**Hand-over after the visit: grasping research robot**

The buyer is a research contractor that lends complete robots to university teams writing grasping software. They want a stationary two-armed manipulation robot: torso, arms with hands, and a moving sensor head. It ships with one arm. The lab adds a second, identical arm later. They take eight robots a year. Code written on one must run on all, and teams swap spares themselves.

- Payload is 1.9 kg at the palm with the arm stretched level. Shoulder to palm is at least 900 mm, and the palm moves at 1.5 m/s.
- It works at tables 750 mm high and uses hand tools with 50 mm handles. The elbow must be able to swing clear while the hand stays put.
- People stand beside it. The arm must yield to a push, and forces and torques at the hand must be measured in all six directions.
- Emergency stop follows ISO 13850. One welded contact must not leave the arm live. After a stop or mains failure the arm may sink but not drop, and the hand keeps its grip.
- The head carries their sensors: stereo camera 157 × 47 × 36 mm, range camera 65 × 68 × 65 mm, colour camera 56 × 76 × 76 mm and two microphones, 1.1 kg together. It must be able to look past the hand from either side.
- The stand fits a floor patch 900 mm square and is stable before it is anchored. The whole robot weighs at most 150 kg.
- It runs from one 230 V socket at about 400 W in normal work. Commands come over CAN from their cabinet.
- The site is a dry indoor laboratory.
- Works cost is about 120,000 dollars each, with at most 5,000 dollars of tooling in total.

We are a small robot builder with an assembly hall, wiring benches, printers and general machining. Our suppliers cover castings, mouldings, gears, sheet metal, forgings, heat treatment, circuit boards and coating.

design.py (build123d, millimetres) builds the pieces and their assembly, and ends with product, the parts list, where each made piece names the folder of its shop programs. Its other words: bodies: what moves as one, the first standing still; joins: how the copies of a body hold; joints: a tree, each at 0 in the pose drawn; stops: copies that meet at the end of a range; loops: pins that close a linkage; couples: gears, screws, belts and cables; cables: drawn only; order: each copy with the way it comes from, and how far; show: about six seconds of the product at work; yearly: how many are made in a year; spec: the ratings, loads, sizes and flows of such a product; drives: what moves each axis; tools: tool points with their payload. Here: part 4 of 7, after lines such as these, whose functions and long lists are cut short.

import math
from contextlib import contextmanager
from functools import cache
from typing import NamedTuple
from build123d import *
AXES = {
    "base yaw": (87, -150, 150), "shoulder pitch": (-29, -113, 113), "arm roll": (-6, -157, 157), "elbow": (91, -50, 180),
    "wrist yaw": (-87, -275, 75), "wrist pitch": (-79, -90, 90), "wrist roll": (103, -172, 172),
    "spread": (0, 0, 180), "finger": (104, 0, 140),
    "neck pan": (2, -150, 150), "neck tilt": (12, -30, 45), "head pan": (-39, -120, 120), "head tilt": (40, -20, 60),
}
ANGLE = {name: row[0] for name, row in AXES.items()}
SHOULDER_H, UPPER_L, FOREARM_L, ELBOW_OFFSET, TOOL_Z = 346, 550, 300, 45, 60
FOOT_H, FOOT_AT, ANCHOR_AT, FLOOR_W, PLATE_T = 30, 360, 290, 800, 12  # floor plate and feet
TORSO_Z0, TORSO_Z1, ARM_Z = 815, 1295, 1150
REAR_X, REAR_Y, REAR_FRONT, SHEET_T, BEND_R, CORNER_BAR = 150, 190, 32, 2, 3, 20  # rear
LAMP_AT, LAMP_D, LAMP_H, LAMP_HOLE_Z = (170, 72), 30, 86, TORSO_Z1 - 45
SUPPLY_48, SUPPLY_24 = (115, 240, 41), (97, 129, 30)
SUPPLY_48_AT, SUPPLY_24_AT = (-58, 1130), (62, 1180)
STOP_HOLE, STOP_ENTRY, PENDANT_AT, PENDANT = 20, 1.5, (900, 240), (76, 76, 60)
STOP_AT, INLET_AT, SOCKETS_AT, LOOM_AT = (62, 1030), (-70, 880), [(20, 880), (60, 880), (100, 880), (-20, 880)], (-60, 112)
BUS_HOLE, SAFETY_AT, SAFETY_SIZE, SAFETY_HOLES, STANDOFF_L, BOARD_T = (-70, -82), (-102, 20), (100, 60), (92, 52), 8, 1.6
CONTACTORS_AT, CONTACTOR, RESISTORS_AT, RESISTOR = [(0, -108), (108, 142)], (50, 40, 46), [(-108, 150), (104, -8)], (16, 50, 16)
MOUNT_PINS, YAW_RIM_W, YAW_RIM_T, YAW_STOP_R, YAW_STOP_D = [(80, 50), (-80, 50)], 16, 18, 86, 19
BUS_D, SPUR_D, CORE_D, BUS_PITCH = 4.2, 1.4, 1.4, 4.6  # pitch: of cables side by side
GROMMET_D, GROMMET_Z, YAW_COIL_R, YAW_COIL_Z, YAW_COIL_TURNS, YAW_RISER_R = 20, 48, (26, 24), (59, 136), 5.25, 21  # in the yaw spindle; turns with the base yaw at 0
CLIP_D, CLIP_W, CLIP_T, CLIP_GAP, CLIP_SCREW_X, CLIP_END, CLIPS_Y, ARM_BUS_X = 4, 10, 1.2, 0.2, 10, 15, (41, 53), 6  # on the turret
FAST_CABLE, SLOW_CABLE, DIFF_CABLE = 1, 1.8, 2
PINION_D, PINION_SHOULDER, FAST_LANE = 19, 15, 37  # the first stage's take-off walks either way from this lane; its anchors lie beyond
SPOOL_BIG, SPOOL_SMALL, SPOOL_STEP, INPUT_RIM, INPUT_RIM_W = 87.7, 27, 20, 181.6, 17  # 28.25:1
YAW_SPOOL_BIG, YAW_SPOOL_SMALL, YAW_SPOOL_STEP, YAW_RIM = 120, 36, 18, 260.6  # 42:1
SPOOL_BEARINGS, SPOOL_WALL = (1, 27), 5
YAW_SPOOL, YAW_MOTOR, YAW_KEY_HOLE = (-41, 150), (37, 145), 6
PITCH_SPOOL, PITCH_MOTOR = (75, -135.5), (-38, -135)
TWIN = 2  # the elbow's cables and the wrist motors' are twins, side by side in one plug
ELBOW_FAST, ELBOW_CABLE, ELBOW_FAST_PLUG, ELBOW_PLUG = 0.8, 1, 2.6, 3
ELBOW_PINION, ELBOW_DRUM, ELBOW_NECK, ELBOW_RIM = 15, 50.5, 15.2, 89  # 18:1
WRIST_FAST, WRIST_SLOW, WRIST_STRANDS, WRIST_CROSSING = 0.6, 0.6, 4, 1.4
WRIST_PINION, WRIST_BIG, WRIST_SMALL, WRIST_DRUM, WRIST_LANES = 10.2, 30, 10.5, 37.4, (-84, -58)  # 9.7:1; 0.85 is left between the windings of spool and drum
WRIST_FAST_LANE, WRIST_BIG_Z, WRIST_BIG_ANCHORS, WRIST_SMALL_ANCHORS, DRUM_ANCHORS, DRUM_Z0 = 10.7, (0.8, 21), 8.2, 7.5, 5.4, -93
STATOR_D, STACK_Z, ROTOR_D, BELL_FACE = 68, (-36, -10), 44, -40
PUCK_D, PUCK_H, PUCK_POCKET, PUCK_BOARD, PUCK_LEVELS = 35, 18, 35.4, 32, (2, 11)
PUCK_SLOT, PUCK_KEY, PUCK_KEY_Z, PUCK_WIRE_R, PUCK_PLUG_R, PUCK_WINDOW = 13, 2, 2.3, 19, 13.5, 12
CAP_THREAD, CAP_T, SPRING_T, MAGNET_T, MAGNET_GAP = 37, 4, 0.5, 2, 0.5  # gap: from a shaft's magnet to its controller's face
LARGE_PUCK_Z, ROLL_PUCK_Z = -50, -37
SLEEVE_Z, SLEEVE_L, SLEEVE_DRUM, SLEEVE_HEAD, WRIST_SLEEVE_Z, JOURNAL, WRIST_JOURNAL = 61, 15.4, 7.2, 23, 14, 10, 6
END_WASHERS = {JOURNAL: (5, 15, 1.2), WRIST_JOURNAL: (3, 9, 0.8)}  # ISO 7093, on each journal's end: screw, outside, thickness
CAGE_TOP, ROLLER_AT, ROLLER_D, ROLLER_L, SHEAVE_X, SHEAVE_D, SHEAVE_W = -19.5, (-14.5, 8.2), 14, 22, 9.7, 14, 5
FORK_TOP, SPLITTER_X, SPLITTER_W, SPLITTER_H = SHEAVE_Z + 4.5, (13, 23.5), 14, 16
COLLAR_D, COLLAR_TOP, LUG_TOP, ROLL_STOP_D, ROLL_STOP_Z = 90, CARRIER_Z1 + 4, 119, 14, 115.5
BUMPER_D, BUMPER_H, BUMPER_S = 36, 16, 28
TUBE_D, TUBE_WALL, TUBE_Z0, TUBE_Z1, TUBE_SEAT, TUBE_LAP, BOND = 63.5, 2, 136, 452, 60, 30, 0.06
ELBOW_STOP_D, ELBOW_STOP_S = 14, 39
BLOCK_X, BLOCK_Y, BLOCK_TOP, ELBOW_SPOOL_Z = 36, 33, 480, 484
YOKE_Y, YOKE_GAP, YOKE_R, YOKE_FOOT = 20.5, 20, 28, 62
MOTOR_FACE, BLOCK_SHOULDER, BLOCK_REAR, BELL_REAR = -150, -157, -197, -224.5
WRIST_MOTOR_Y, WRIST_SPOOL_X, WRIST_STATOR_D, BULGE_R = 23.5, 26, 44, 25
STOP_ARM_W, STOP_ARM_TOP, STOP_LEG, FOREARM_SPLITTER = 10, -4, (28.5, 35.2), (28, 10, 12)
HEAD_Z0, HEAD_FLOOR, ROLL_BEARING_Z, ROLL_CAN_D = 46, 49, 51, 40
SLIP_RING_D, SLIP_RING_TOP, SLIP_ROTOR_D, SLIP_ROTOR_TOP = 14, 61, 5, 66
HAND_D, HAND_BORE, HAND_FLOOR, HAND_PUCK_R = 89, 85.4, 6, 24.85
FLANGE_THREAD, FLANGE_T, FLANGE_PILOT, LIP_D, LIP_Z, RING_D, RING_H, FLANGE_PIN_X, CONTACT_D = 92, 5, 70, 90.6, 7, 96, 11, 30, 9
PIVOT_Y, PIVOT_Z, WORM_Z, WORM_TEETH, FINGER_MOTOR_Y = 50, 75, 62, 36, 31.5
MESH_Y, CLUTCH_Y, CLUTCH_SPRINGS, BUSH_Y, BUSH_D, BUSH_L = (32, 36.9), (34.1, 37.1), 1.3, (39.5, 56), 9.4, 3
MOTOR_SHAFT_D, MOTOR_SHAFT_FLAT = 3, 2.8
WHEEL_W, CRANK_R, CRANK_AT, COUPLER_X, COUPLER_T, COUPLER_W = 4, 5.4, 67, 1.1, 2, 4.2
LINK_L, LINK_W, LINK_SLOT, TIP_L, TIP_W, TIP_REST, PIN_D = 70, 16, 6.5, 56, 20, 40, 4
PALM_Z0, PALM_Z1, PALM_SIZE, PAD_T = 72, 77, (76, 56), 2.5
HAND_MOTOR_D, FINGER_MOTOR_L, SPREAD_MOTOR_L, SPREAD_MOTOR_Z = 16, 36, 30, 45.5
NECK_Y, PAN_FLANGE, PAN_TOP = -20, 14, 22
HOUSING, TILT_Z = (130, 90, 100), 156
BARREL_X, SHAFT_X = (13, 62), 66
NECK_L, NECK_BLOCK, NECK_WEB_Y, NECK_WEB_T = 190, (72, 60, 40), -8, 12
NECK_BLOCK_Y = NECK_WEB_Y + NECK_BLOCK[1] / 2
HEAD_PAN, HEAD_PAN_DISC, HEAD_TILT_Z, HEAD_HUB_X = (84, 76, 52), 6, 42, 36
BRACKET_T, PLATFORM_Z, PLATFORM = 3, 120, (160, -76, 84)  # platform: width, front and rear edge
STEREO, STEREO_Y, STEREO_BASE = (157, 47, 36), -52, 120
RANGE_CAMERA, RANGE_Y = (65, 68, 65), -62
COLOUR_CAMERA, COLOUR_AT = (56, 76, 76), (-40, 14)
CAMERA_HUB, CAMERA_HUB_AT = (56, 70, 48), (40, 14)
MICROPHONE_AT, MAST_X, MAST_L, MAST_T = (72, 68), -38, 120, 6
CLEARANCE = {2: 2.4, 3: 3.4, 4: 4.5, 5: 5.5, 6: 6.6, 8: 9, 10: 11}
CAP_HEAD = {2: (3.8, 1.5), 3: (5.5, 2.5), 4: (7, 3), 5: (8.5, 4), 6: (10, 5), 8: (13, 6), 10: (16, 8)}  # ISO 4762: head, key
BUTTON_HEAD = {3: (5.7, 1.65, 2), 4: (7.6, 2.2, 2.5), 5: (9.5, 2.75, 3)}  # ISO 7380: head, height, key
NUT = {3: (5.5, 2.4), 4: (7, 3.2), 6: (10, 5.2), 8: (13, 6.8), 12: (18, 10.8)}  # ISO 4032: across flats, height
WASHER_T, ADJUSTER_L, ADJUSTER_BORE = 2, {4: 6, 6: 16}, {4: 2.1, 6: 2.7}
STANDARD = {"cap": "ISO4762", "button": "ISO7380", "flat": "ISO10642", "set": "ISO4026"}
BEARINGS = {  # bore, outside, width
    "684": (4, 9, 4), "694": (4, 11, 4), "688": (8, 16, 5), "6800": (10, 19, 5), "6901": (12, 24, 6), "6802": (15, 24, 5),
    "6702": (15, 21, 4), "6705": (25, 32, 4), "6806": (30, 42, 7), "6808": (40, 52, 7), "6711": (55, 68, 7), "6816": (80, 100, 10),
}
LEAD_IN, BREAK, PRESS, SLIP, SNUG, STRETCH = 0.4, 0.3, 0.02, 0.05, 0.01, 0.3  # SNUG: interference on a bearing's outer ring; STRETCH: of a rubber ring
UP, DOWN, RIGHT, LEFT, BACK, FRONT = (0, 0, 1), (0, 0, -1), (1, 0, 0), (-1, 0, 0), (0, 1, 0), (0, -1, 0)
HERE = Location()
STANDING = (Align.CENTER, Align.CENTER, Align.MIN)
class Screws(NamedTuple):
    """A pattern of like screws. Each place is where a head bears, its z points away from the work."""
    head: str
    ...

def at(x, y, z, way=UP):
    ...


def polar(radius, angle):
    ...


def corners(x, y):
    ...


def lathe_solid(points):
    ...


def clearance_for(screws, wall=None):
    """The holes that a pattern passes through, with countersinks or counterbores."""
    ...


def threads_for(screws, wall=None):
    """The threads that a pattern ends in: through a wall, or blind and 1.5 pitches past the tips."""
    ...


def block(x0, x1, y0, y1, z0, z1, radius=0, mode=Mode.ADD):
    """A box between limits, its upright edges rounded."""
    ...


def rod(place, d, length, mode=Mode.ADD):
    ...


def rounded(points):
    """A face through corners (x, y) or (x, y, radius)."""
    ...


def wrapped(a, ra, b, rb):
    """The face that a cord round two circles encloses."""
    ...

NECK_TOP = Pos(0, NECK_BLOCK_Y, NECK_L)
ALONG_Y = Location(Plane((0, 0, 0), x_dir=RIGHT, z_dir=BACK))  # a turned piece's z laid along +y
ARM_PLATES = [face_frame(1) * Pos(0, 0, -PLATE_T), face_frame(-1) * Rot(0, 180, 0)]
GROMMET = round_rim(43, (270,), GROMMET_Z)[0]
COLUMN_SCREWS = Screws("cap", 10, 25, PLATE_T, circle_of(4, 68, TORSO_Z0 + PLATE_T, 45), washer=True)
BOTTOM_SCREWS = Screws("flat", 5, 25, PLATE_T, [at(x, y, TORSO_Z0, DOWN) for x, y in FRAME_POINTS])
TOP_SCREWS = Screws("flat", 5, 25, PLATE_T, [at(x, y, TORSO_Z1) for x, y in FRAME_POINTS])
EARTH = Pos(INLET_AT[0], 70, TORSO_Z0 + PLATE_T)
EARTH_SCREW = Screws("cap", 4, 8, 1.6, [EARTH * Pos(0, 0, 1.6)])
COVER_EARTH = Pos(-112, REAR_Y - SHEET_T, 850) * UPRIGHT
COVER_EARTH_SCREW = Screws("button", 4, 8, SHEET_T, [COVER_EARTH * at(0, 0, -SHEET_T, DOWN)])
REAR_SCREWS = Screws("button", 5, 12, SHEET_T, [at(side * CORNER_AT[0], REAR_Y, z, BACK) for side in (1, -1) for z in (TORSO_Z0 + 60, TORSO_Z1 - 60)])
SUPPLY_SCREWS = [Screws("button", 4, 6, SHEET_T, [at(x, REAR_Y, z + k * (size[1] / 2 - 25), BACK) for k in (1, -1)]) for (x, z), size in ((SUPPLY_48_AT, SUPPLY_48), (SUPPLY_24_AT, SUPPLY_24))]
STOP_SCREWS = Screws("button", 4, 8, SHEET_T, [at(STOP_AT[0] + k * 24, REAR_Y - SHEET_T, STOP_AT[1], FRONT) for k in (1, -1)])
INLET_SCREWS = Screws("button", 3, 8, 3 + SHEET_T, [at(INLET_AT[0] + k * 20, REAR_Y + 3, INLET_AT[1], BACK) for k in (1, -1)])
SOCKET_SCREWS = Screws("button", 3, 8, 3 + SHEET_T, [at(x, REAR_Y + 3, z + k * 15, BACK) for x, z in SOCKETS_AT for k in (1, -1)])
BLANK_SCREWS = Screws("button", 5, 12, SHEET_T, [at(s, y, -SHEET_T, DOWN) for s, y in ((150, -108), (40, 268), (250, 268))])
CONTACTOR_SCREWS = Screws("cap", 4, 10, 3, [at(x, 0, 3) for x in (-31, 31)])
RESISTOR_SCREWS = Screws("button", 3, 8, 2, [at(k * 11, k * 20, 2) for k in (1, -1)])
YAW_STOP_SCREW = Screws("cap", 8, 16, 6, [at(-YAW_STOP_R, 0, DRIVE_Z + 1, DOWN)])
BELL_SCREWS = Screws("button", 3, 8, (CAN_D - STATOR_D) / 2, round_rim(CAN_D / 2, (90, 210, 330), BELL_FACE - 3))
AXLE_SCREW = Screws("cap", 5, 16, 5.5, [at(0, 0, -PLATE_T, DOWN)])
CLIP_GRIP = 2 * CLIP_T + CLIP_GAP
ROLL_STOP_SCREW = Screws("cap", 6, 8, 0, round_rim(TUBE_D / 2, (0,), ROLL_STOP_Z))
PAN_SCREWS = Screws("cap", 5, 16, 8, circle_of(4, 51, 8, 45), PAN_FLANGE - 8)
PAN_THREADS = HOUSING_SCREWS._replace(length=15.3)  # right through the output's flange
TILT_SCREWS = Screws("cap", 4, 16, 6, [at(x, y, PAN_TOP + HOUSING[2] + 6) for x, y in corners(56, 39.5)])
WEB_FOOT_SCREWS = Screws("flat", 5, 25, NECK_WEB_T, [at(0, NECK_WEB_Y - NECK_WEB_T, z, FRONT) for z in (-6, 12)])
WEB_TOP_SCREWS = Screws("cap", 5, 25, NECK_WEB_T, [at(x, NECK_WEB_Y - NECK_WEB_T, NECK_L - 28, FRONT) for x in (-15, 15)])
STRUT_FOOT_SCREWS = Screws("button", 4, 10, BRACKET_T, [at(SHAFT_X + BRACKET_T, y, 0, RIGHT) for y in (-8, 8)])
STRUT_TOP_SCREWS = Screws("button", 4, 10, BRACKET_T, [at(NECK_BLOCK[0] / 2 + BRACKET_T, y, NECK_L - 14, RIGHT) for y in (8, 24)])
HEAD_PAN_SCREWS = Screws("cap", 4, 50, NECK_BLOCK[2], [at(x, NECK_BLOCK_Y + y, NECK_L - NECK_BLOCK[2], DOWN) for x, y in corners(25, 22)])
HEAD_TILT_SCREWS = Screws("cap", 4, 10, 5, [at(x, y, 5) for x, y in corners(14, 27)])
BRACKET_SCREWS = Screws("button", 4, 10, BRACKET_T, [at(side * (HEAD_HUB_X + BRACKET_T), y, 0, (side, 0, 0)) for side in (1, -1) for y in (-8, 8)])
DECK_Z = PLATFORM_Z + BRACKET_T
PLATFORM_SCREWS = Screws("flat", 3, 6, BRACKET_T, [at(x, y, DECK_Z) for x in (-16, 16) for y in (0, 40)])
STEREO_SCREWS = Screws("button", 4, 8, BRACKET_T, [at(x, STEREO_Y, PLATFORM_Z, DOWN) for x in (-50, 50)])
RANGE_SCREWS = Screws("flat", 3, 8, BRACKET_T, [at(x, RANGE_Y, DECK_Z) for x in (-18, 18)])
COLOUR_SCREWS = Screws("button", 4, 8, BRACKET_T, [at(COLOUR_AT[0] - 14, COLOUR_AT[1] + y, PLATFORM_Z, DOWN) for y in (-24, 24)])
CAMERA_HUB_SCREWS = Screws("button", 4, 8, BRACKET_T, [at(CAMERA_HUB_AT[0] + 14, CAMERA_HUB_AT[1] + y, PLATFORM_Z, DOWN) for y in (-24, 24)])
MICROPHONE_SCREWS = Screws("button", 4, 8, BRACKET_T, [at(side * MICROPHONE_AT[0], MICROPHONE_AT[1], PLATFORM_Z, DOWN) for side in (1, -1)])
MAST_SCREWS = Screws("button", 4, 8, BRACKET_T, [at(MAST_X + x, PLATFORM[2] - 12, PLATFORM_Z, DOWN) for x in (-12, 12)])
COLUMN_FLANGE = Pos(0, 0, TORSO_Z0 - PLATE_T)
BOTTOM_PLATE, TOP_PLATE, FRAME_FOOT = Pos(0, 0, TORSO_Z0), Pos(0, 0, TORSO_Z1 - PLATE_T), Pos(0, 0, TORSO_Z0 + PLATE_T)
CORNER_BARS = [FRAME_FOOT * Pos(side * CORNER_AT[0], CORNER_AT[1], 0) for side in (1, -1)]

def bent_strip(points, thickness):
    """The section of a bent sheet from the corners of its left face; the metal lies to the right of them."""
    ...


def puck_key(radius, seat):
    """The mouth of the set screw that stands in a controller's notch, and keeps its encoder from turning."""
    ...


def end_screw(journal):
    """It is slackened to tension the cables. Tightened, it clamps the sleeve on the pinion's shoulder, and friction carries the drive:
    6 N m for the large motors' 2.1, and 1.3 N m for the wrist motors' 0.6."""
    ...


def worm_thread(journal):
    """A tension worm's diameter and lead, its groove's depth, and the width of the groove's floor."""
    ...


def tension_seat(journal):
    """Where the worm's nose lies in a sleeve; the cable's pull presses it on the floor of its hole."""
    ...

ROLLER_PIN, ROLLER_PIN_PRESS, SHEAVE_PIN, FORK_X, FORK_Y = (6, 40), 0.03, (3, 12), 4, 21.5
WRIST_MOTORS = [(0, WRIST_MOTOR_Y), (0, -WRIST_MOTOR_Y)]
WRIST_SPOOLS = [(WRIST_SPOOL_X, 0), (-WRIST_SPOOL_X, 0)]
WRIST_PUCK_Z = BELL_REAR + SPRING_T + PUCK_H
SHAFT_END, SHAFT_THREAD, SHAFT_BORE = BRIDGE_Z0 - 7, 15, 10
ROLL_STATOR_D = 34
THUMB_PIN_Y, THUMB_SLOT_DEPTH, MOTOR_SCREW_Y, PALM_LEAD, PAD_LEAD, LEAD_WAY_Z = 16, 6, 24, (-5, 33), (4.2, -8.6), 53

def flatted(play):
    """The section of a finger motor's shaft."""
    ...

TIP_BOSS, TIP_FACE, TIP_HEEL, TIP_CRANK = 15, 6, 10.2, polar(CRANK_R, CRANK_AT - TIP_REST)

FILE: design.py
def make_neck_web():
    half = [(11, -14, 4), (11, 44, 40), (28, NECK_L - NECK_BLOCK[2], 3), (NECK_BLOCK[0] / 2, NECK_L - NECK_BLOCK[2], 2), (NECK_BLOCK[0] / 2, NECK_L - 0.5, 2)]
    with BuildPart() as web:
        extrude(Plane.XZ.offset(-NECK_WEB_Y) * rounded([*half, *[(-x, z, r) for x, z, r in half[::-1]]]), NECK_WEB_T, dir=FRONT)
        for screws in (WEB_FOOT_SCREWS, WEB_TOP_SCREWS):
            clearance_for(screws)
    return web.part


def mirrored_x(screws):
    return screws._replace(places=[at(-p.position.X, p.position.Y, p.position.Z, LEFT) for p in screws.places])


def make_neck_block():
    x, y, z = NECK_BLOCK
    with BuildPart() as part:
        block(-x / 2, x / 2, NECK_WEB_Y, NECK_WEB_Y + y, NECK_L - z, NECK_L)
        rod(at(0, NECK_BLOCK_Y + 4, NECK_L - z), 34, z, Mode.SUBTRACT)
        clearance_for(HEAD_PAN_SCREWS)
        for screws in (WEB_TOP_SCREWS, STRUT_TOP_SCREWS, mirrored_x(STRUT_TOP_SCREWS)):
            threads_for(screws)
    return part.part


STRUT_PATH = [(SHAFT_X, -14), (SHAFT_X, 34), (NECK_BLOCK[0] / 2, NECK_L - 42), (NECK_BLOCK[0] / 2, NECK_L - 2)]
STRUT_Y = (-16, 32)


def neck_strut(side):
    path = [(side * x, z) for x, z in STRUT_PATH][::side]
    with BuildPart() as strut:
        extrude(Plane.XZ.offset(-STRUT_Y[0]) * bent_strip(path, BRACKET_T), STRUT_Y[1] - STRUT_Y[0], dir=BACK)
        for screws in (STRUT_FOOT_SCREWS, STRUT_TOP_SCREWS):
            clearance_for(screws if side > 0 else mirrored_x(screws))
    return strut.part


def make_neck_strut_left():
    return neck_strut(1)


def make_neck_strut_right():
    return neck_strut(-1)


BRACKET_X = HEAD_HUB_X + BRACKET_T
BRACKET_PATH = [(6, PLATFORM_Z), (BRACKET_X, PLATFORM_Z), (BRACKET_X, -16)]
BRACKET_LEG = [(-16, -16, 12), (16, -16, 12), (52, PLATFORM_Z - 26), (52, PLATFORM_Z), (-16, PLATFORM_Z)]


def head_bracket(side):
    mine = lambda screws: screws._replace(places=[p for p in screws.places if side * p.position.X > 0])
    with BuildPart() as bracket:
        extrude(Plane.XZ.offset(16) * bent_strip([(side * x, z) for x, z in BRACKET_PATH][::side], BRACKET_T), 68, dir=BACK)
        extrude(Plane.YZ * rounded(BRACKET_LEG), BRACKET_X, both=True, mode=Mode.INTERSECT)
        with BuildSketch(Plane.YZ):
            with Locations((12, 72)):
                Circle(16)
        extrude(amount=BRACKET_X, both=True, mode=Mode.SUBTRACT)
        clearance_for(mine(BRACKET_SCREWS))
        threads_for(mine(PLATFORM_SCREWS), BRACKET_T)
    return bracket.part


def make_head_bracket_left():
    return head_bracket(1)


def make_head_bracket_right():
    return head_bracket(-1)


def make_head_platform():
    width, front, rear = PLATFORM
    with BuildPart() as platform:
        block(-width / 2, width / 2, front, rear, PLATFORM_Z, DECK_Z, 8)
        for screws in (PLATFORM_SCREWS, STEREO_SCREWS, RANGE_SCREWS, COLOUR_SCREWS, CAMERA_HUB_SCREWS, MICROPHONE_SCREWS, MAST_SCREWS):
            clearance_for(screws)
    return platform.part


def make_cable_mast():  # the head's cables are tied to it
    y0 = PLATFORM[2] - 22
    with BuildPart() as mast:
        extrude(Pos(MAST_X, 0, DECK_Z) * rounded([(-24, y0, 4), (24, y0, 4), (14, y0 + MAST_L, 10), (-14, y0 + MAST_L, 10)]), MAST_T)
        with Locations(*[at(MAST_X, y0 + y, DECK_Z) for y in (42, 70, 98)]):
            Cylinder(6, MAST_T, align=STANDING, mode=Mode.SUBTRACT)
        threads_for(MAST_SCREWS, MAST_T)
    return mast.part


# ================================================================ bought parts, to their catalogue sizes
def ring(outside, bore, z0, z1, mode=Mode.ADD):
    with BuildSketch(Plane.XY.offset(z0)) as section:
        Circle(outside / 2)
        if bore:
            Circle(bore / 2, mode=Mode.SUBTRACT)
    extrude(section.sketch, z1 - z0, mode=mode)


def plain_ring(outside, bore, z0, z1):
    with BuildPart() as part:
        ring(outside, bore, z0, z1)
    return part.part


def make_screw(head, d, length):
    r, tip = d / 2, 0.12 * d
    if head == "cap":
        across, key = CAP_HEAD[d]
        top, crown = d, [(across / 2, 0), (across / 2, 0.9 * d), (across / 2 - 0.1 * d, d)]
    elif head == "button":
        across, top, key = BUTTON_HEAD[d]
        crown = [(across / 2, 0), (across / 2, 0.15 * top), (0.42 * across, 0.55 * top), (0.28 * across, top)]
    else:
        top, key = 0, 0.5 * d + (0.5 if head == "flat" else 0)
        crown = [(1.12 * d, 0)] if head == "flat" else []
    with BuildPart() as screw:
        add(lathe_solid([(0, -length), (r - tip, -length), (r, tip - length), (r, -0.62 * d if head == "flat" else 0), *crown, (0, top)]))
        with BuildSketch(Plane.XY.offset(top)):
            RegularPolygon(key / 2, 6, major_radius=False)
        extrude(amount=-0.42 * d, mode=Mode.SUBTRACT)
    return screw.part


def make_dowel(d, length):
    return plain_ring(d, 0, 0, length)


def make_bearing_ring(number, inner):  # balls, cage and shields are drawn as one with the outer ring
    bore, outside, width = BEARINGS[number]
    r0, r1, edge, play = bore / 2, outside / 2, 0.2, 0 if inner else 0.02
    land, lip, half = r0 + 0.32 * (r1 - r0) + play, r1 - 0.32 * (r1 - r0), 0.2 * min(width, r1 - r0) - play
    below, above = (land, width / 2 - half), (land, width / 2 + half)
    if inner:
        outline = [(land, 0), (r0 + edge, 0), (r0, edge), (r0, width - edge), (r0 + edge, width), (land, width)]
    else:
        outline = [(land, edge), (lip, edge), (lip, 0), (r1 - edge, 0), (r1, edge), (r1, width - edge), (r1 - edge, width), (lip, width), (lip, width - edge), (land, width - edge)]
    with BuildPart() as part:
        with BuildSketch(Plane.XZ):
            with BuildLine():
                Polyline(below, *outline, above)
                ThreePointArc(above, (land - 0.5 * half, width / 2), below)  # the raceway
            make_face()
        revolve(axis=Axis.Z)
    return part.part


def frameless_stator(d, gap_d, z0, z1, windings):
    """Lamination stack with potted end windings."""
    with BuildPart() as stator:
        ring(d, gap_d, z0, z1)
        chamfer([e for e in stator.edges().filter_by(GeomType.CIRCLE) if e.radius > d / 2 - 0.1], BREAK)
        ring(d - 4, gap_d + 2, z0 - windings, z1 + windings)
    return stator.part


def frameless_rotor(d, bore, z0, z1, hub, hub_z0, hub_z1):
    with BuildPart() as rotor:
        ring(d, bore, z0, z1)
        ring(hub, bore, hub_z0, hub_z1)
    return rotor.part


def make_large_stator():
    return frameless_stator(STATOR_D, ROTOR_D + 1.2, *STACK_Z, 3)


def make_large_rotor():
    return frameless_rotor(ROTOR_D, 12.03, STACK_Z[0] - 1, STACK_Z[1] + 1, 15, STACK_Z[0] - 1, -5)


def make_wrist_stator():
    return frameless_stator(WRIST_STATOR_D, 28, -40, -15, 4)


def make_wrist_rotor():
    return frameless_rotor(27, 8.03, -41, -14, 10.4, BLOCK_REAR - MOTOR_FACE, -7)


def make_roll_stator():
    return frameless_stator(ROLL_STATOR_D, 17, -25, -10, 3)


def make_roll_rotor():
    return frameless_rotor(16, 4.03, -26, -9, 5.5, -29, -4)


def make_encoder_magnet():
    return plain_ring(4, 0, 0, MAGNET_T)


def make_wave_washer():  # drawn flat, 0.3 into the case that it presses on
    return plain_ring(34.8, 28, -0.3, SPRING_T)


def make_shim_ring():
    return plain_ring(12.6, 10.1, 0, 1)


def make_spacer_sleeve():
    return plain_ring(6, 3.2, 0, STANDOFF_L)


def make_cable_sheave():  # its rim turns on needles; drawn as one piece
    return plain_ring(SHEAVE_D, 3, -SHEAVE_W / 2, SHEAVE_W / 2)


def make_cable_roller():  # its shell turns on needles; drawn as one piece
    return plain_ring(ROLLER_D, ROLLER_PIN[0], -ROLLER_L / 2, ROLLER_L / 2)


def make_adjuster(d):
    with BuildPart() as screw:
        ring(d, ADJUSTER_BORE[d], -ADJUSTER_L[d], 0)
        Box(d + 1, 0.2 * d, 0.4 * d, mode=Mode.SUBTRACT)  # for a forked driver
    return screw.part


def make_nut(d):
    across, height = NUT[d]
    with BuildPart() as nut:
        with BuildSketch():
            RegularPolygon(across / 2, 6, major_radius=False)
            Circle(d / 2, mode=Mode.SUBTRACT)
        extrude(amount=height)
    return nut.part


def make_washer():
    return plain_ring(20, 10.5, 0, WASHER_T)


def make_lock_nut():
    with BuildPart() as nut:
        ring(20, SHAFT_THREAD, -5, -0.8)
        ring(17.6, SHAFT_THREAD, -0.8, 0)
        with PolarLocations(10, 4):
            Box(2, 3, 10, mode=Mode.SUBTRACT)
    return nut.part


def make_shoulder_screw():  # z = 0 is the shoulder's end
    with BuildPart() as screw:
        add(lathe_solid([(0, -4.5), (1.5, -4.5), (1.5, 0), (2, 0), (2, 6.1), (3.5, 6.1), (3.5, 9), (0, 9)]))
        with BuildSketch(Plane.XY.offset(9)):
            RegularPolygon(1, 6, major_radius=False)
        extrude(amount=-2, mode=Mode.SUBTRACT)
    return screw.part


def drive_cable(a, da, b, db, thickness, z0, z1):
    """A stage's two anchored cables, with their turns side by side; drawn as one closed band"""
    with BuildPart() as band:
        extrude(Pos(0, 0, z0) * (wrapped(a, da / 2 + thickness, b, db / 2 + thickness) - wrapped(a, da / 2, b, db / 2)), z1 - z0, dir=UP)
    return band.part


def make_motor_cable():
    return drive_cable(PITCH_MOTOR, PINION_D, PITCH_SPOOL, SPOOL_BIG, FAST_CABLE, FAST_LANE - 2.5, FAST_LANE + 2.5)


def make_yaw_motor_cable():  # its take-off has walked one cable's width for each turn of the motor
    ratio = (YAW_RIM + SLOW_CABLE) / (YAW_SPOOL_SMALL + SLOW_CABLE) * (YAW_SPOOL_BIG + FAST_CABLE) / (PINION_D + FAST_CABLE)
    z = FAST_LANE + FAST_CABLE * ratio * ANGLE["base yaw"] / 360
    return drive_cable(YAW_MOTOR, PINION_D, YAW_SPOOL, YAW_SPOOL_BIG, FAST_CABLE, z - 2.5, z + 2.5)


def make_yaw_cable():
    return drive_cable(YAW_SPOOL, YAW_SPOOL_SMALL, (0, 0), YAW_RIM, SLOW_CABLE, 5.8, 9.8)


def make_shoulder_cable():
    return drive_cable(PITCH_SPOOL, SPOOL_SMALL, (0, 0), INPUT_RIM, SLOW_CABLE, 6.5, 9.5)


def make_elbow_cable():
    return drive_cable((0, ELBOW_SPOOL_Z), ELBOW_NECK, (ELBOW_OFFSET, UPPER_L), ELBOW_RIM, ELBOW_CABLE, -TWIN * ELBOW_CABLE, TWIN * ELBOW_CABLE)


def make_wrist_motor_cable():
    return drive_cable(WRIST_MOTORS[0], WRIST_PINION, WRIST_SPOOLS[0], WRIST_BIG, WRIST_FAST, *(MOTOR_FACE + WRIST_FAST_LANE + k for k in (-3, 3)))


def make_wrist_cable():
    return drive_cable(WRIST_SPOOLS[0], WRIST_SMALL, (0, 0), WRIST_DRUM, WRIST_SLOW, -WRIST_STRANDS * WRIST_SLOW, WRIST_STRANDS * WRIST_SLOW)


def hand_motor(length):  # the face is z = 0, the shaft points to +z
    with BuildPart() as motor:
        ring(HAND_MOTOR_D, 0, -length, 0)
        rod(at(0, 0, -8), 3.1, 8, Mode.SUBTRACT)
        with Locations((5.5, 0, -4), (-5.5, 0, -4)):
            Cylinder(1, 4, align=STANDING, mode=Mode.SUBTRACT)
    return motor.part


def make_finger_motor():
    return hand_motor(FINGER_MOTOR_L)


def make_spread_motor():
    return hand_motor(SPREAD_MOTOR_L)


def make_finger_motor_shaft():
    with BuildPart() as shaft:
        ring(MOTOR_SHAFT_D, 0, -7.9, MESH_Y[0] - FINGER_MOTOR_Y)
        extrude(flatted(0), MESH_Y[1] - FINGER_MOTOR_Y)
    return shaft.part


def make_spread_motor_shaft():
    with BuildPart() as shaft:
        ring(3, 0, -7.9, 21.5)
        block(1, 2, -2, 2, 5.9, 22, mode=Mode.SUBTRACT)  # for the pinion's set screw
    return shaft.part


def make_thrust_bearing_seat():  # with the balls and their cage
    return plain_ring(8, 3.2, 0, 2.4)


def make_thrust_bearing_ring():
    return plain_ring(7.8, 3, 2.4, 3.5)


def make_clutch_springs():  # three disc springs, drawn as one flat ring at their free height, 0.1 into the gear
    return plain_ring(6, 3.2, -0.1, CLUTCH_SPRINGS)


def make_worm():  # drawn to its pitch cylinder, without its thread
    with BuildPart() as worm:
        ring(8, 3 - PRESS, -4, 4)
        ring(5, 3 - PRESS, 4, BUSH_Y[1] - PIVOT_Y - SLIP)
    return worm.part


def make_worm_wheel():
    with BuildPart() as wheel:
        ring(2 * (PIVOT_Z - WORM_Z) - 8.2, PIN_D + SLIP, -WHEEL_W / 2, WHEEL_W / 2)
        rod(at(CRANK_R, 0, -WHEEL_W), 2, 2 * WHEEL_W, Mode.SUBTRACT)
    return wheel.part


def pad(x, y0, y1, z, thickness, radius):
    with BuildPart() as part:
        block(-x, x, y0, y1, z, z + thickness, radius)
    return part.part


def make_palm_pad():
    x, y = (size / 2 - 2 for size in PALM_SIZE)
    with BuildPart() as part:
        block(-x, x, -y, y, PALM_Z1, PALM_Z1 + PAD_T, 10)
        block(PALM_LEAD[0] - 4, PALM_LEAD[0] + 4, 0, PALM_LEAD[1] + 3, PALM_Z1, PALM_Z1 + 1, 2)  # its tail takes the lead
    return part.part


def make_tip_pad():
    return pad(TIP_W / 2 - 1, 17, TIP_L - 2, TIP_FACE, PAD_T, 3)


def make_link_pad():  # cut from rubber sheet; it closes the link's channel
    return pad(LINK_W / 2 - 0.5, 15, LINK_L - 16, LINK_W / 2, 1.5, 2)


def make_strain_gauge():
    return pad(1, -0.7, 0.7, 0, 0.3, 0)


def make_bumper():
    with BuildPart() as bumper:
        ring(BUMPER_D, 0, 0, BUMPER_H)
        fillet(bumper.edges().sort_by(Axis.Z)[-1], 13)
        rod(at(0, 0, -15), 6, 15)
    return bumper.part


def make_levelling_foot():
    with BuildPart() as foot:
        add(lathe_solid([(0, 0), (40, 0), (40, 6), (14, 18), (10, 18), (10, 26), (6, 26), (6, 56), (0, 56)]))
    return foot.part


def make_lamp():
    with BuildPart() as lamp:
        ring(LAMP_D, 0, 0, LAMP_H)
        fillet(lamp.edges().sort_by(Axis.Z)[-1], 8)
        rod(at(0, 0, -PLATE_T - 2), 16, PLATE_T + 2)
    return lamp.part


def tapped_for(screws, frame=HERE):
    """A bought unit's own threads."""
    depth = screws.length - screws.grip + 1.5
    with Locations(*[frame * p * Pos(0, 0, -screws.grip - depth) for p in screws.places]):
        Cylinder(screws.d / 2, depth, align=STANDING, mode=Mode.SUBTRACT)


def supply(centre, size, screws):
    (x, z), (width, height, depth), rear = centre, size, REAR_Y - SHEET_T
    with BuildPart() as unit:
        block(x - width / 2, x + width / 2, rear - depth, rear, z - height / 2, z + height / 2)
        block(x - width / 2, x + width / 2, rear - depth, rear - 18, z - height / 2, z - height / 2 + 16, mode=Mode.SUBTRACT)  # terminal row
        tapped_for(screws)
    return unit.part


def make_motor_supply():
    return supply(SUPPLY_48_AT, SUPPLY_48, SUPPLY_SCREWS[0])


def make_head_supply():
    return supply(SUPPLY_24_AT, SUPPLY_24, SUPPLY_SCREWS[1])


def make_stop_button():
    with BuildPart() as station:
        block(STOP_AT[0] - 34, STOP_AT[0] + 34, REAR_Y, REAR_Y + 50, STOP_AT[1] - 34, STOP_AT[1] + 34, 5)
        rod(at(STOP_AT[0], REAR_Y + 50, STOP_AT[1], BACK), 24, 16)
        rod(at(STOP_AT[0], REAR_Y + 66, STOP_AT[1], BACK), 40, 14)
        rod(at(STOP_AT[0], REAR_Y, STOP_AT[1], BACK), STOP_HOLE + 2, STOP_ENTRY, Mode.SUBTRACT)
        tapped_for(STOP_SCREWS)
    return station.part


def make_stop_pendant():  # the operator keeps it at hand, outside the arm's reach
    x, y, z = PENDANT
    with BuildPart() as pendant:
        block(-x / 2, x / 2, -y / 2, y / 2, 0, z, 8)
        rod(at(0, 0, z), 24, 16)
        rod(at(0, 0, z + 16), 40, 14)
    return pendant.part


def make_contactor():
    w, d, h = CONTACTOR
    with BuildPart() as relay:
        block(-w / 2, w / 2, -d / 2, d / 2, 0, h, 3)
        block(-37, 37, -7, 7, 0, CONTACTOR_SCREWS.grip, 4)
        clearance_for(CONTACTOR_SCREWS)
    return relay.part


def make_dump_resistor():
    w, length, h = RESISTOR
    with BuildPart() as resistor:
        block(-w / 2, w / 2, -length / 2, length / 2, 0, h)
        block(-14.5, 14.5, -length / 2, length / 2, 0, RESISTOR_SCREWS.grip)
        clearance_for(RESISTOR_SCREWS)
    return resistor.part


make_brake_resistor = make_dump_resistor


def make_yaw_stop_ring():
    return plain_ring(YAW_STOP_D, CAP_HEAD[YAW_STOP_SCREW.d][0] - STRETCH, 0, YAW_STOP_SCREW.d)


def make_mains_inlet():
    x, z = INLET_AT
    with BuildPart() as inlet:
        block(x - 25, x + 25, REAR_Y, REAR_Y + 3, z - 28, z + 28)
        block(x - 13, x + 13, REAR_Y - 28, REAR_Y, z - 23, z + 23)
        block(x - 10, x + 10, REAR_Y - 14, REAR_Y + 3, z - 20, z + 4, mode=Mode.SUBTRACT)
        block(x - 8, x + 8, REAR_Y + 3, REAR_Y + 6, z + 9, z + 20)  # its switch
        clearance_for(INLET_SCREWS, 3)
    return inlet.part


def make_toothed_washer():
    return plain_ring(8, 4.3, 0, 0.8)


def make_earth_lug():
    with BuildPart() as lug:
        ring(8, 4.3, 0, 0.8)
        block(-2, 2, 3, 9, 0, 0.8)
        rod(at(0, 6, 2, BACK), 4, 10)
    return lug.part


def bush(hole, wall):
    """z = 0 is the face that its head lies on."""
    with BuildPart() as part:
        ring(hole + 4, 0.75 * hole, 0, 1.5)
        ring(hole + PRESS, 0.75 * hole, -wall - 1, 0)
    return part.part


def make_lead_bush():
    return bush(10, SHEET_T)


def make_stop_bush():
    return bush(STOP_HOLE, SHEET_T)


def make_loom_bush():
    return bush(36, PLATE_T)


def make_bus_grommet():  # z = 0 is the face that its head lies on; its holes are drawn as the cables stretch them
    with BuildPart() as grommet:
        ring(GROMMET_D + 4, 0, 0, 1.5)
        ring(GROMMET_D + STRETCH, 0, -13, 0)
        for k in (-1, 0, 1):
            rod(GROMMET.inverse() * Pos(0, 0, k * BUS_PITCH) * GROMMET * Pos(0, 0, -13), BUS_D, 15, Mode.SUBTRACT)
    return grommet.part


def make_bus_clip():  # drawn closed; the cable runs along y
    r, bend = (CLIP_D + CLIP_T) / 2, 1 + CLIP_T / 2  # to the middle of the band: the loop, and the upper leg's bend
    centre, upper = r + CLIP_T / 2, CLIP_GRIP - CLIP_T / 2
    fall = math.degrees(math.asin((centre - upper - bend) / (r + bend)))
    knee = polar(r + bend, fall)[0]
    with BuildPart() as clip:
        with BuildLine(Plane.XZ) as path:
            Line((CLIP_END, CLIP_T / 2), (0, CLIP_T / 2))
            CenterArc((0, centre), r, -90, -270 - fall)
            CenterArc((knee, upper + bend), bend, 180 - fall, 90 + fall)
            Line((knee, upper), (CLIP_END, upper))
        with BuildSketch(Plane(origin=(CLIP_END, 0, CLIP_T / 2), x_dir=BACK, z_dir=LEFT)):
            Rectangle(CLIP_W, CLIP_T)
        sweep(path=path.line)
        rod(at(CLIP_SCREW_X, 0, 0), 4.4, CLIP_GRIP, Mode.SUBTRACT)
        fillet(clip.edges().filter_by(Axis.Z).group_by(Axis.X)[-1], 0.4 * CLIP_W)
    return clip.part


def make_arm_bus_splitter():  # it stands on the idler cage, and comes out with it
    with BuildPart() as splitter:
        block(*SPLITTER_X, -SPLITTER_W / 2, SPLITTER_W / 2, FORK_TOP, FORK_TOP + SPLITTER_H, 1)
    return splitter.part


def make_forearm_bus_splitter():  # the forearm is unplugged here
    x, y, z = FOREARM_SPLITTER
    with BuildPart() as splitter:
        block(-x / 2, x / 2, -y / 2, y / 2, WRIST_PUCK_Z - z, WRIST_PUCK_Z, 1)
    return splitter.part


def make_roll_stop_ring():
    return plain_ring(ROLL_STOP_D, CAP_HEAD[ROLL_STOP_SCREW.d][0] - STRETCH, 0, ROLL_STOP_SCREW.d)


def make_elbow_stop_sleeve():
    return plain_ring(ELBOW_STOP_D, 8 - STRETCH, -YOKE_Y + 0.5, YOKE_Y - 0.5)


def make_wrist_bus_splitter():  # the slip ring's body; the roll motor's spur leaves its terminals
    with BuildPart() as body:
        ring(SLIP_RING_D - BOND, 0, HEAD_Z0, SLIP_RING_TOP)
        rod(at(0, 0, HEAD_Z0 + 3), SLIP_ROTOR_D + SLIP, SLIP_RING_TOP, Mode.SUBTRACT)
    return body.part


def make_slip_ring_rotor():
    return plain_ring(SLIP_ROTOR_D, 0, HEAD_Z0 + 3, SLIP_ROTOR_TOP)


def make_slip_ring_sleeve():  # soft, so that the sensor feels only the slip ring's drag
    return plain_ring(8 + PRESS, SLIP_ROTOR_D - PRESS, SLIP_RING_TOP + 1, SLIP_ROTOR_TOP)


def make_end_washer(journal):
    d, outside, thickness = END_WASHERS[journal]
    return plain_ring(outside, d + 0.3, 0, thickness)

def make_hand_socket():
    return plain_ring(CONTACT_D - BOND, 0, 1, FLANGE_T - 1)


def make_hand_plug():  # its sprung pins are drawn as one, pushed in 0.8 by the socket's pads
    with BuildPart() as plug_:
        ring(CONTACT_D - BOND, 0, FLANGE_T - 0.9, HAND_FLOOR + 1)
        ring(6, 0, FLANGE_T - 1, FLANGE_T)
    return plug_.part


def make_panel_socket():  # M12, on a two-hole flange; z = 0 is the panel's face
    with BuildPart() as socket:
        block(-10, 10, -20, 20, 0, 3, 5)
        ring(16, 0, -14, 0)
        ring(15, 11, 3, 13)
        with Locations((0, 15, 0), (0, -15, 0)):
            Cylinder(CLEARANCE[3] / 2, 3, align=STANDING, mode=Mode.SUBTRACT)
    return socket.part


def make_neck_pan_drive():
    with BuildPart() as case:
        ring(118, 0, 0, PAN_FLANGE)
        ring(80, 0, -84, 0)
        rod(at(0, 0, 2), 40.1, PAN_FLANGE, Mode.SUBTRACT)
        rod(at(0, 0, -84), 20, 90, Mode.SUBTRACT)
        clearance_for(PAN_SCREWS)
    return case.part


def make_neck_pan_output():
    with BuildPart() as output:
        ring(40, 20, 2.1, PAN_FLANGE + 0.2)
        ring(88, 20, PAN_FLANGE + 0.2, PAN_TOP)
        tapped_for(PAN_THREADS)
    return output.part


def make_neck_tilt_drive():  # motor in one barrel, worm gear in the other
    base = PAN_TOP + HOUSING[2]
    with BuildPart() as case:
        for side in (1, -1):
            block(*sorted(side * x for x in BARREL_X), -33, 33, base - 10, TILT_Z + 29)
        fillet(case.edges(), 9)
        block(-HOUSING[0], HOUSING[0], -HOUSING[1], HOUSING[1], 0, base + 1, mode=Mode.SUBTRACT)
        block(1 - HOUSING[0] / 2, HOUSING[0] / 2 - 1, 1 - HOUSING[1] / 2, HOUSING[1] / 2 - 1, base, base + TILT_SCREWS.grip, 7)
        rod(at(-SHAFT_X, 0, TILT_Z, RIGHT), 14.1, 2 * SHAFT_X, Mode.SUBTRACT)
        for side in (1, -1):
            rod(at(side * (BARREL_X[1] - 7), 0, TILT_Z, (side, 0, 0)), 28.2, 8, Mode.SUBTRACT)
        clearance_for(TILT_SCREWS)
    return case.part


def hub_ends(x, screws):
    for side in (1, -1):
        rod(at(side * (x - 10.5), 0, 0, (side, 0, 0)), 28, 10.5)
    tapped_for(screws)


def make_neck_tilt_output():
    with BuildPart() as output:
        rod(at(-SHAFT_X, 0, 0, RIGHT), 14, 2 * SHAFT_X)
        block(-12, 12, NECK_WEB_Y, 10, -14, 20)
        hub_ends(SHAFT_X, STRUT_FOOT_SCREWS._replace(places=STRUT_FOOT_SCREWS.places + mirrored_x(STRUT_FOOT_SCREWS).places))
        tapped_for(WEB_FOOT_SCREWS)
    return output.part


def make_head_pan_drive():
    x, y, z = HEAD_PAN
    with BuildPart() as case:
        block(-x / 2, x / 2, -y / 2, y / 2, 0, z, 10)
        fillet(case.edges().group_by(Axis.Z)[-1], 4)
        rod(at(0, 0, z - 14), 30.1, 14, Mode.SUBTRACT)
        tapped_for(HEAD_PAN_SCREWS, NECK_TOP.inverse())
    return case.part


def make_head_pan_output():  # z = 0 is its face
    with BuildPart() as output:
        ring(70, 0, 0.2 - HEAD_PAN_DISC, 0)
        ring(30, 0, -HEAD_PAN_DISC - 13.9, -1)
        tapped_for(HEAD_TILT_SCREWS)
    return output.part


def make_head_tilt_drive():
    x = HEAD_HUB_X - 3
    with BuildPart() as case:
        block(-x, x, -21, 21, 0, HEAD_TILT_Z + 21)
        fillet(case.edges().filter_by(Axis.X).group_by(Axis.Z)[-1], 16)
        block(-21, 21, -33, 33, 0, HEAD_TILT_SCREWS.grip, 6)
        rod(at(-x, 0, HEAD_TILT_Z, RIGHT), 14.1, 2 * x, Mode.SUBTRACT)
        for side in (1, -1):
            rod(at(side * (x - 8), 0, HEAD_TILT_Z, (side, 0, 0)), 28.2, 8, Mode.SUBTRACT)
        clearance_for(HEAD_TILT_SCREWS)
    return case.part


def make_head_tilt_output():
    with BuildPart() as output:
        rod(at(-HEAD_HUB_X, 0, 0, RIGHT), 14, 2 * HEAD_HUB_X)
        hub_ends(HEAD_HUB_X, BRACKET_SCREWS)
    return output.part


def make_stereo_camera():
    x, y, z = STEREO
    with BuildPart() as camera:
        block(-x / 2, x / 2, STEREO_Y - y / 2, STEREO_Y + y / 2, DECK_Z, DECK_Z + z)
        fillet(camera.edges().filter_by(Axis.Y), 7)
        for side in (1, -1):
            rod(at(side * STEREO_BASE / 2, STEREO_Y - y / 2, DECK_Z + z / 2, BACK), 20, 3, Mode.SUBTRACT)
        tapped_for(STEREO_SCREWS)
    return camera.part


def make_range_camera():
    x, y, z = RANGE_CAMERA
    with BuildPart() as camera:
        block(-x / 2, x / 2, RANGE_Y - y / 2, RANGE_Y + y / 2, PLATFORM_Z - z, PLATFORM_Z)
        fillet(camera.edges().filter_by(Axis.Y), 5)
        rod(at(0, RANGE_Y - y / 2, PLATFORM_Z - z / 2, BACK), 22, 3, Mode.SUBTRACT)
        tapped_for(RANGE_SCREWS)
    return camera.part


def make_colour_camera():
    (w, d, h), (x, y) = COLOUR_CAMERA, COLOUR_AT
    with BuildPart() as camera:
        block(x - w / 2, x + w / 2, y - d / 2, y + d / 2, DECK_Z, DECK_Z + h)
        fillet(camera.edges().filter_by(Axis.Y), 4)
        rod(at(x, y - d / 2, DECK_Z + h - 20, FRONT), 33, 22)
        rod(at(x, y - d / 2 - 22, DECK_Z + h - 20, BACK), 27, 3, Mode.SUBTRACT)
        tapped_for(COLOUR_SCREWS)
    return camera.part


def make_camera_hub():
    (w, d, h), (x, y) = CAMERA_HUB, CAMERA_HUB_AT
    with BuildPart() as hub:
        block(x - w / 2, x + w / 2, y - d / 2, y + d / 2, DECK_Z, DECK_Z + h, 4)
        with Locations((x, y, DECK_Z + h - 6)):  # its fan
            Cylinder(22, 6, align=STANDING, mode=Mode.SUBTRACT)
            Cylinder(9, 5, align=STANDING)
        tapped_for(CAMERA_HUB_SCREWS)
    return hub.part


def make_microphone():  # on its foot, looking along +x
    with BuildPart() as microphone:
        block(-7, 7, -7, 7, 0, 12, 2)
        rod(at(-7, 0, 15, RIGHT), 12, 30)
        rod(HERE, 4, 6.5, Mode.SUBTRACT)
    return microphone.part


# The drill is only held: x runs along its handle toward the chuck, z = 0 lies on the palm.
DRILL_ROWS = [(-72, 40, 2, 48), (-45, 42, 1, 51), (-20, 42, 0, 53), (22, 42, 0, 53), (45, 48, 1, 60), (90, 52, 0, 54), (135, 48, 1, 46), (160, 46, 1, 48)]  # x, width, z from, z to
CHUCK_X = 178


def make_drill():
    with BuildPart() as drill:
        for x, width, z0, z1 in DRILL_ROWS:
            with BuildSketch(Plane.YZ.offset(x)):
                with Locations((0, (z0 + z1) / 2)):
                    RectangleRounded(width, z1 - z0, 17)
        loft(ruled=True)
        with BuildPart():
            with BuildSketch(Plane.XZ):
                add(rounded([(CHUCK_X - 30, -2, 8), (CHUCK_X + 25, -2, 30), (CHUCK_X + 25, 62, 3), (CHUCK_X - 30, 62, 3)]))
            extrude(amount=26, both=True)
            fillet(faces().filter_by(Axis.Y).edges(), 2.5)
        with BuildSketch(Plane.YZ.offset(-104)):  # the foot that takes the battery
            with Locations((0, 66)):
                RectangleRounded(76, 120, 18)
        with BuildSketch(Plane.YZ.offset(-84)):
            with Locations((0, 62)):
                RectangleRounded(72, 120, 18)
        with BuildSketch(Plane.YZ.offset(-62)):
            with Locations((0, 34)):
                RectangleRounded(44, 70, 18)
        loft(ruled=True)
        with BuildSketch(Plane.XZ):  # trigger
            add(rounded([(42, 45), (44, 76, 4), (100, 56, 6), (100, 45)]))
        extrude(amount=10, both=True)
    return drill.part


def make_drill_battery():
    with BuildPart() as battery:
        block(-148, -104, -39, 39, 8, 120)
        fillet(battery.edges().filter_by(Axis.X), 16)
        fillet(battery.edges().group_by(Axis.X)[0], 7)
    return battery.part


def make_drill_chuck():
    with BuildPart() as chuck:
        with Locations((CHUCK_X, 0, 62)):
            add(lathe_solid([(0, 0), (22, 0), (21, 34), (13, 50), (0, 50)]))
    return chuck.part


def make_drill_bit():
    with BuildPart() as bit:
        with Locations((CHUCK_X, 0, 112)):
            add(lathe_solid([(0, 0), (9, 0), (6, 9), (3, 9), (3, 76), (0, 78)]))
    return bit.part


# ================================================================ putting it together: every copy with its body, place, way in and join
PLACES, BODIES, JOINS, ORDER, STANDARD_PARTS = {}, {"frame": []}, [], [[]], {}
JOINTS, COUPLES, DRIVES, STOPS, LOOPS = [], [], [], [], []


def point(frame, xyz=(0, 0, 0)):
    return [round(v, 3) for v in (frame * Pos(*xyz)).position]


def heading(frame, way=UP):
    return [round(v, 6) for v in ((frame * Pos(*way)).position - frame.position).normalized()]


def copy_of(piece, body, place, **joins):
    PLACES.setdefault(piece, []).append(place)
    name = f"{piece}-{len(PLACES[piece])}"
    BODIES.setdefault(body, []).append(name)
    JOINS.extend([name, other, kind] for kind, others in joins.items() for other in ([others] if isinstance(others, str) else others))
    return name


def step(names, frame, way, travel):
    ORDER[-1].append({"put": names, "from": heading(frame, way), "travel": travel} if ORDER[-1] else {"put": names})


def fit(piece, body, place, way=UP, travel=120, **joins):
    """One copy, which comes in from way, as seen from its own place."""
    name = copy_of(piece, body, place, **joins)
    step([name], place, way, travel)
    return name


def fit_unit(parts, frame, way=UP, travel=120):
    """The fixed and the moving part of a bought unit, each as (piece, body, place)."""
    names = [copy_of(*part) for part in parts]
    step(names, frame, way, travel)
    return names


def wind(piece, body, place):
    name = copy_of(piece, body, place)
    ORDER[-1].append({"put": [name], "in_place": "wound"})
    return name


@contextmanager
def aside(name, frame, way=UP, travel=200):
    """What is fitted inside this block is built on the bench, and then goes on as one."""
    ORDER.append([])
    yield
    steps = ORDER.pop()
    first = not ORDER[-1]
    ORDER[-1].append({"group": name, "steps": steps})
    ORDER[-1].append({"put": ["@" + name]} if first else {"put": ["@" + name], "from": heading(frame, way), "travel": travel})


def screw_in(screws, body, frame=HERE):
    """Returns the last screw."""
    piece = f"{screws.head.capitalize()} screw M{screws.d}x{screws.length}"
    STANDARD_PARTS[piece] = f"{STANDARD[screws.head]} M{screws.d}x{screws.length}"
    by_way = {}
    for place in screws.within(frame).places:
        by_way.setdefault(tuple(round(v, 3) for v in heading(place)), []).append(place)
    for places in by_way.values():
        if screws.washer:
            STANDARD_PARTS["Washer"] = f"ISO7089 M{screws.d}"
            step([copy_of("Washer", body, p) for p in places], places[0], UP, 10)
        step([copy_of(piece, body, p * Pos(0, 0, WASHER_T * screws.washer)) for p in places], places[0], UP, screws.length + screws.sunk + 5)
    return f"{piece}-{len(PLACES[piece])}"


def nuts_on(d, body, places):
    STANDARD_PARTS[f"Nut M{d}"] = f"ISO4032 M{d}"
    step([copy_of(f"Nut M{d}", body, p) for p in places], places[0], UP, NUT[d][1] + 5)


def bolt(screws, body, frame=HERE):
    last = screw_in(screws, body, frame)
    nuts_on(screws.d, body, [p * at(0, 0, -screws.grip, DOWN) for p in screws.within(frame).places])
    return last


def adjust(d, body, place):
    fit(f"Cable adjuster M{d}", body, place, UP, ADJUSTER_L[d] + 12)


def set_screw(d, length, body, place):
    screw_in(Screws("set", d, length, 0, [place]), body)


def dowel(d, length, body, place, way=DOWN, **joins):
    STANDARD_PARTS[f"Dowel {d}x{length}"] = f"ISO2338 {d}x{length}"
    return fit(f"Dowel {d}x{length}", body, place, way, length + 12, **joins)


def bearing(number, inner_body, outer_body, place, way=UP, travel=40):
    """Both rings go in together; seat() names what they are pressed on and into."""
    return fit_unit([(f"Bearing {number} inner", inner_body, place), (f"Bearing {number} outer", outer_body, place)], place, way, travel)


def seat(bearings, shaft, housing):
    JOINS.extend([ring_, other, "press"] for pair in bearings for ring_, other in zip(pair, (shaft, housing)) if other)


def hinge(name, on, moves, frame, way=UP, axis=None):
    """A hinge about way through the frame's origin; a driven one has its axis's range, counted from the pose as drawn."""
    JOINTS.append({"name": name, "type": "hinge", "on": on, "moves": moves, "at": point(frame), "axis": heading(frame, way)})
    if axis:
        now, low, high = AXES[axis]
        JOINTS[-1]["range"] = [low - now, high - now]


def stop(axis, between, ends=(0, 1)):
    """Two copies that meet at the ends of an axis's range. The arm has only its motors' encoders, and finds its joint angles against these stops."""
    now, *limits = AXES[axis]
    STOPS.extend({"joint": axis, "at": limits[k] - now, "between": between} for k in ends)


def drive(joint, motor, rated, peak, speed, **more):
    """Torques at the joint; in the arm, 95% of motor times ratio."""
    DRIVES.append({"joint": joint, "by": motor, "rated": rated, "peak": peak, "speed": speed, "brake": False, **more})


def follow(follows, driver, **how):
    COUPLES.append({"follows": follows, "drive": driver, **how})


def fit_puck(label, body, place, **joins):
    """A controller; z = 0 faces its motor."""
    with aside(f"{label} controller", place, UP, 40):
        case = fit("Puck case", body, place, **joins)
        fit("Puck logic board", body, place * Pos(0, 0, PUCK_LEVELS[0]), DOWN, 20, glue=case)
        fit("Puck power board", body, place * Pos(0, 0, PUCK_LEVELS[1]), UP, 20, glue=case)


def close_puck(label, body, frame, z):
    """Controller, spring and threaded cap behind a motor."""
    place = frame * Pos(0, 0, z) * Rot(180, 0, 0)
    fit_puck(label, body, place)
    fit("Wave washer", body, place * Pos(0, 0, PUCK_H), UP, 20)
    fit("Puck cap", body, place * Pos(0, 0, PUCK_H + SPRING_T), UP, 20)


def key_puck(body, frame, seat, length):
    set_screw(PUCK_KEY, length, body, frame * puck_key(PUCK_BOARD / 2 + 0.9 + length, seat)[0])


def fit_tensioner(pieces, journal, body, frame):
    sleeve, worm = pieces
    fit(sleeve, body, frame, UP, 25)
    nose = frame * tension_seat(journal)
    fit(worm, body, nose, UP, 16)
    ORDER[-1][-1].update({"lead": round(worm_thread(journal)[1], 4), "at": point(nose)})
    fit(f"End washer M{end_screw(journal).d}", body, frame * Pos(0, 0, SLEEVE_L), UP, 10)
    screw_in(end_screw(journal), body, frame)


def fit_large_tensioner(label, frame, sleeve="Tension sleeve"):
    fit_tensioner((sleeve, "Tension worm"), JOURNAL, f"{label} rotor", frame * Pos(0, 0, SLEEVE_Z))


def fit_large_motor(label, body, frame, pinion="Pinion shaft", with_tensioner=True):
    """Returns its pinion shaft, and stator and rotor."""
    rotor_body = f"{label} rotor"
    with aside(f"{label} motor", frame, DOWN, 130):
        can = fit("Motor can", body, frame)
        stator = fit("Large stator", body, frame, DOWN, 50, glue=can)
        with aside(f"{label} rotor", frame, DOWN, 120):
            shaft = fit(pinion, rotor_body, frame)
            front = bearing("6901", rotor_body, body, frame * Pos(0, 0, -5), DOWN, 55)
            rotor = fit("Large rotor", rotor_body, frame, DOWN, 50, glue=shaft)
            rear = bearing("688", rotor_body, body, frame * Pos(0, 0, BELL_FACE - 5), DOWN)
            fit("Encoder magnet", rotor_body, frame * Pos(0, 0, LARGE_PUCK_Z + MAGNET_GAP), DOWN, 10, glue=shaft)
        bell = fit("Motor bell", body, frame, DOWN, 30)
        screw_in(BELL_SCREWS, body, frame)
        close_puck(label, body, frame, LARGE_PUCK_Z)
        key_puck(body, frame, LARGE_PUCK_Z, 4)
        if with_tensioner:
            fit_large_tensioner(label, frame)
    seat([front], shaft, can)
    seat([rear], shaft, bell)
    hinge(rotor_body, body, rotor_body, frame)
    return shaft, [stator, rotor]


def fit_spool(label, body, plate, centre, piece="Spool"):
    frame, spool_body = plate * Pos(*centre), f"{label} spool"
    with aside(spool_body, frame, UP, 60):
        spool = fit(piece, spool_body, frame)
        pair = [bearing("6800", body, spool_body, frame * Pos(0, 0, SPOOL_BEARINGS[0]), DOWN)]
        fit("Spool spacer", body, frame, UP, 50)
        pair.append(bearing("6800", body, spool_body, frame * Pos(0, 0, SPOOL_BEARINGS[1])))
        axle = fit("Spool axle", body, frame, UP, 50)
        fit("Shim ring", body, frame, DOWN, 15)
    seat(pair, axle, spool)
    screw_in(AXLE_SCREW, body, frame)
    hinge(spool_body, body, spool_body, frame)
    return spool


def fit_earth_lug(place):
    fit("Toothed washer", "frame", place, UP, 20)
    fit("Earth lug", "frame", place * Pos(0, 0, 0.8), UP, 20)


def fit_stand():
    with aside("stand", HERE):
        floor = fit("Floor plate", "frame", Pos(0, 0, FOOT_H))
        column = fit("Column", "frame", Pos(0, 0, FOOT_H + PLATE_T), weld=floor)  # fillet welds all round
        fit("Column flange", "frame", COLUMN_FLANGE, weld=column)
    step([copy_of("Levelling foot", "frame", Pos(x, y, 0)) for x, y in corners(FOOT_AT, FOOT_AT)], HERE, DOWN, 40)
    nuts_on(12, "frame", [Pos(x, y, FOOT_H + PLATE_T) for x, y in corners(FOOT_AT, FOOT_AT)])
    with aside("torso frame", HERE):
        fit("Torso bottom", "frame", BOTTOM_PLATE)
        for piece, place in (*(("Arm plate", p) for p in ARM_PLATES), ("Nose bar", FRAME_FOOT), *(("Corner bar", p) for p in CORNER_BARS)):
            step([copy_of(piece, "frame", place)], HERE, UP, 480)
        screw_in(BOTTOM_SCREWS, "frame")
    screw_in(COLUMN_SCREWS, "frame")
    fit_earth_lug(EARTH)
    screw_in(EARTH_SCREW, "frame")
    fit("Blank panel", "frame", ARM_PLATES[1], DOWN)
    screw_in(BLANK_SCREWS, "frame", ARM_PLATES[1])
    # The top ties the arm plates together. It goes on before the arm is hung, and stays on while the arm hangs: the torso is serviced from the rear.
    fit("Loom bush", "frame", Pos(*LOOM_AT, TORSO_Z1), UP, 20, press=fit("Torso top", "frame", TOP_PLATE))
    screw_in(TOP_SCREWS, "frame")


def close_torso():
    step([copy_of("Lamp", "frame", Pos(side * LAMP_AT[0], LAMP_AT[1], TORSO_Z1)) for side in (1, -1)], HERE, UP, 40)
    with aside("rear cover", HERE, BACK, 200):
        cover = fit("Rear cover", "frame", HERE)
        for side in (1, -1):
            fit("Lead bush", "frame", at(side * REAR_X, LAMP_AT[1], LAMP_HOLE_Z, (side, 0, 0)), UP, 10, press=cover)
        fit("Stop bush", "frame", at(STOP_AT[0], REAR_Y - SHEET_T, STOP_AT[1], FRONT), UP, 10, press=cover)
        for piece, screws, way in (("Stop button", STOP_SCREWS, BACK), ("Motor supply", SUPPLY_SCREWS[0], FRONT), ("Head supply", SUPPLY_SCREWS[1], FRONT)):
            fit(piece, "frame", HERE, way, 170)
            screw_in(screws, "frame")
        fit("Mains inlet", "frame", HERE, BACK, 40)
        bolt(INLET_SCREWS, "frame")
        step([copy_of("Panel socket", "frame", Pos(x, REAR_Y, z) * ALONG_Y) for x, z in SOCKETS_AT], HERE, BACK, 40)
        bolt(SOCKET_SCREWS, "frame")
        screw_in(COVER_EARTH_SCREW, "frame")
        fit_earth_lug(COVER_EARTH)
        nuts_on(4, "frame", [COVER_EARTH * Pos(0, 0, 1.6)])
    screw_in(REAR_SCREWS, "frame")
    fit("Stop pendant", "frame", Pos(*PENDANT_AT, 0))
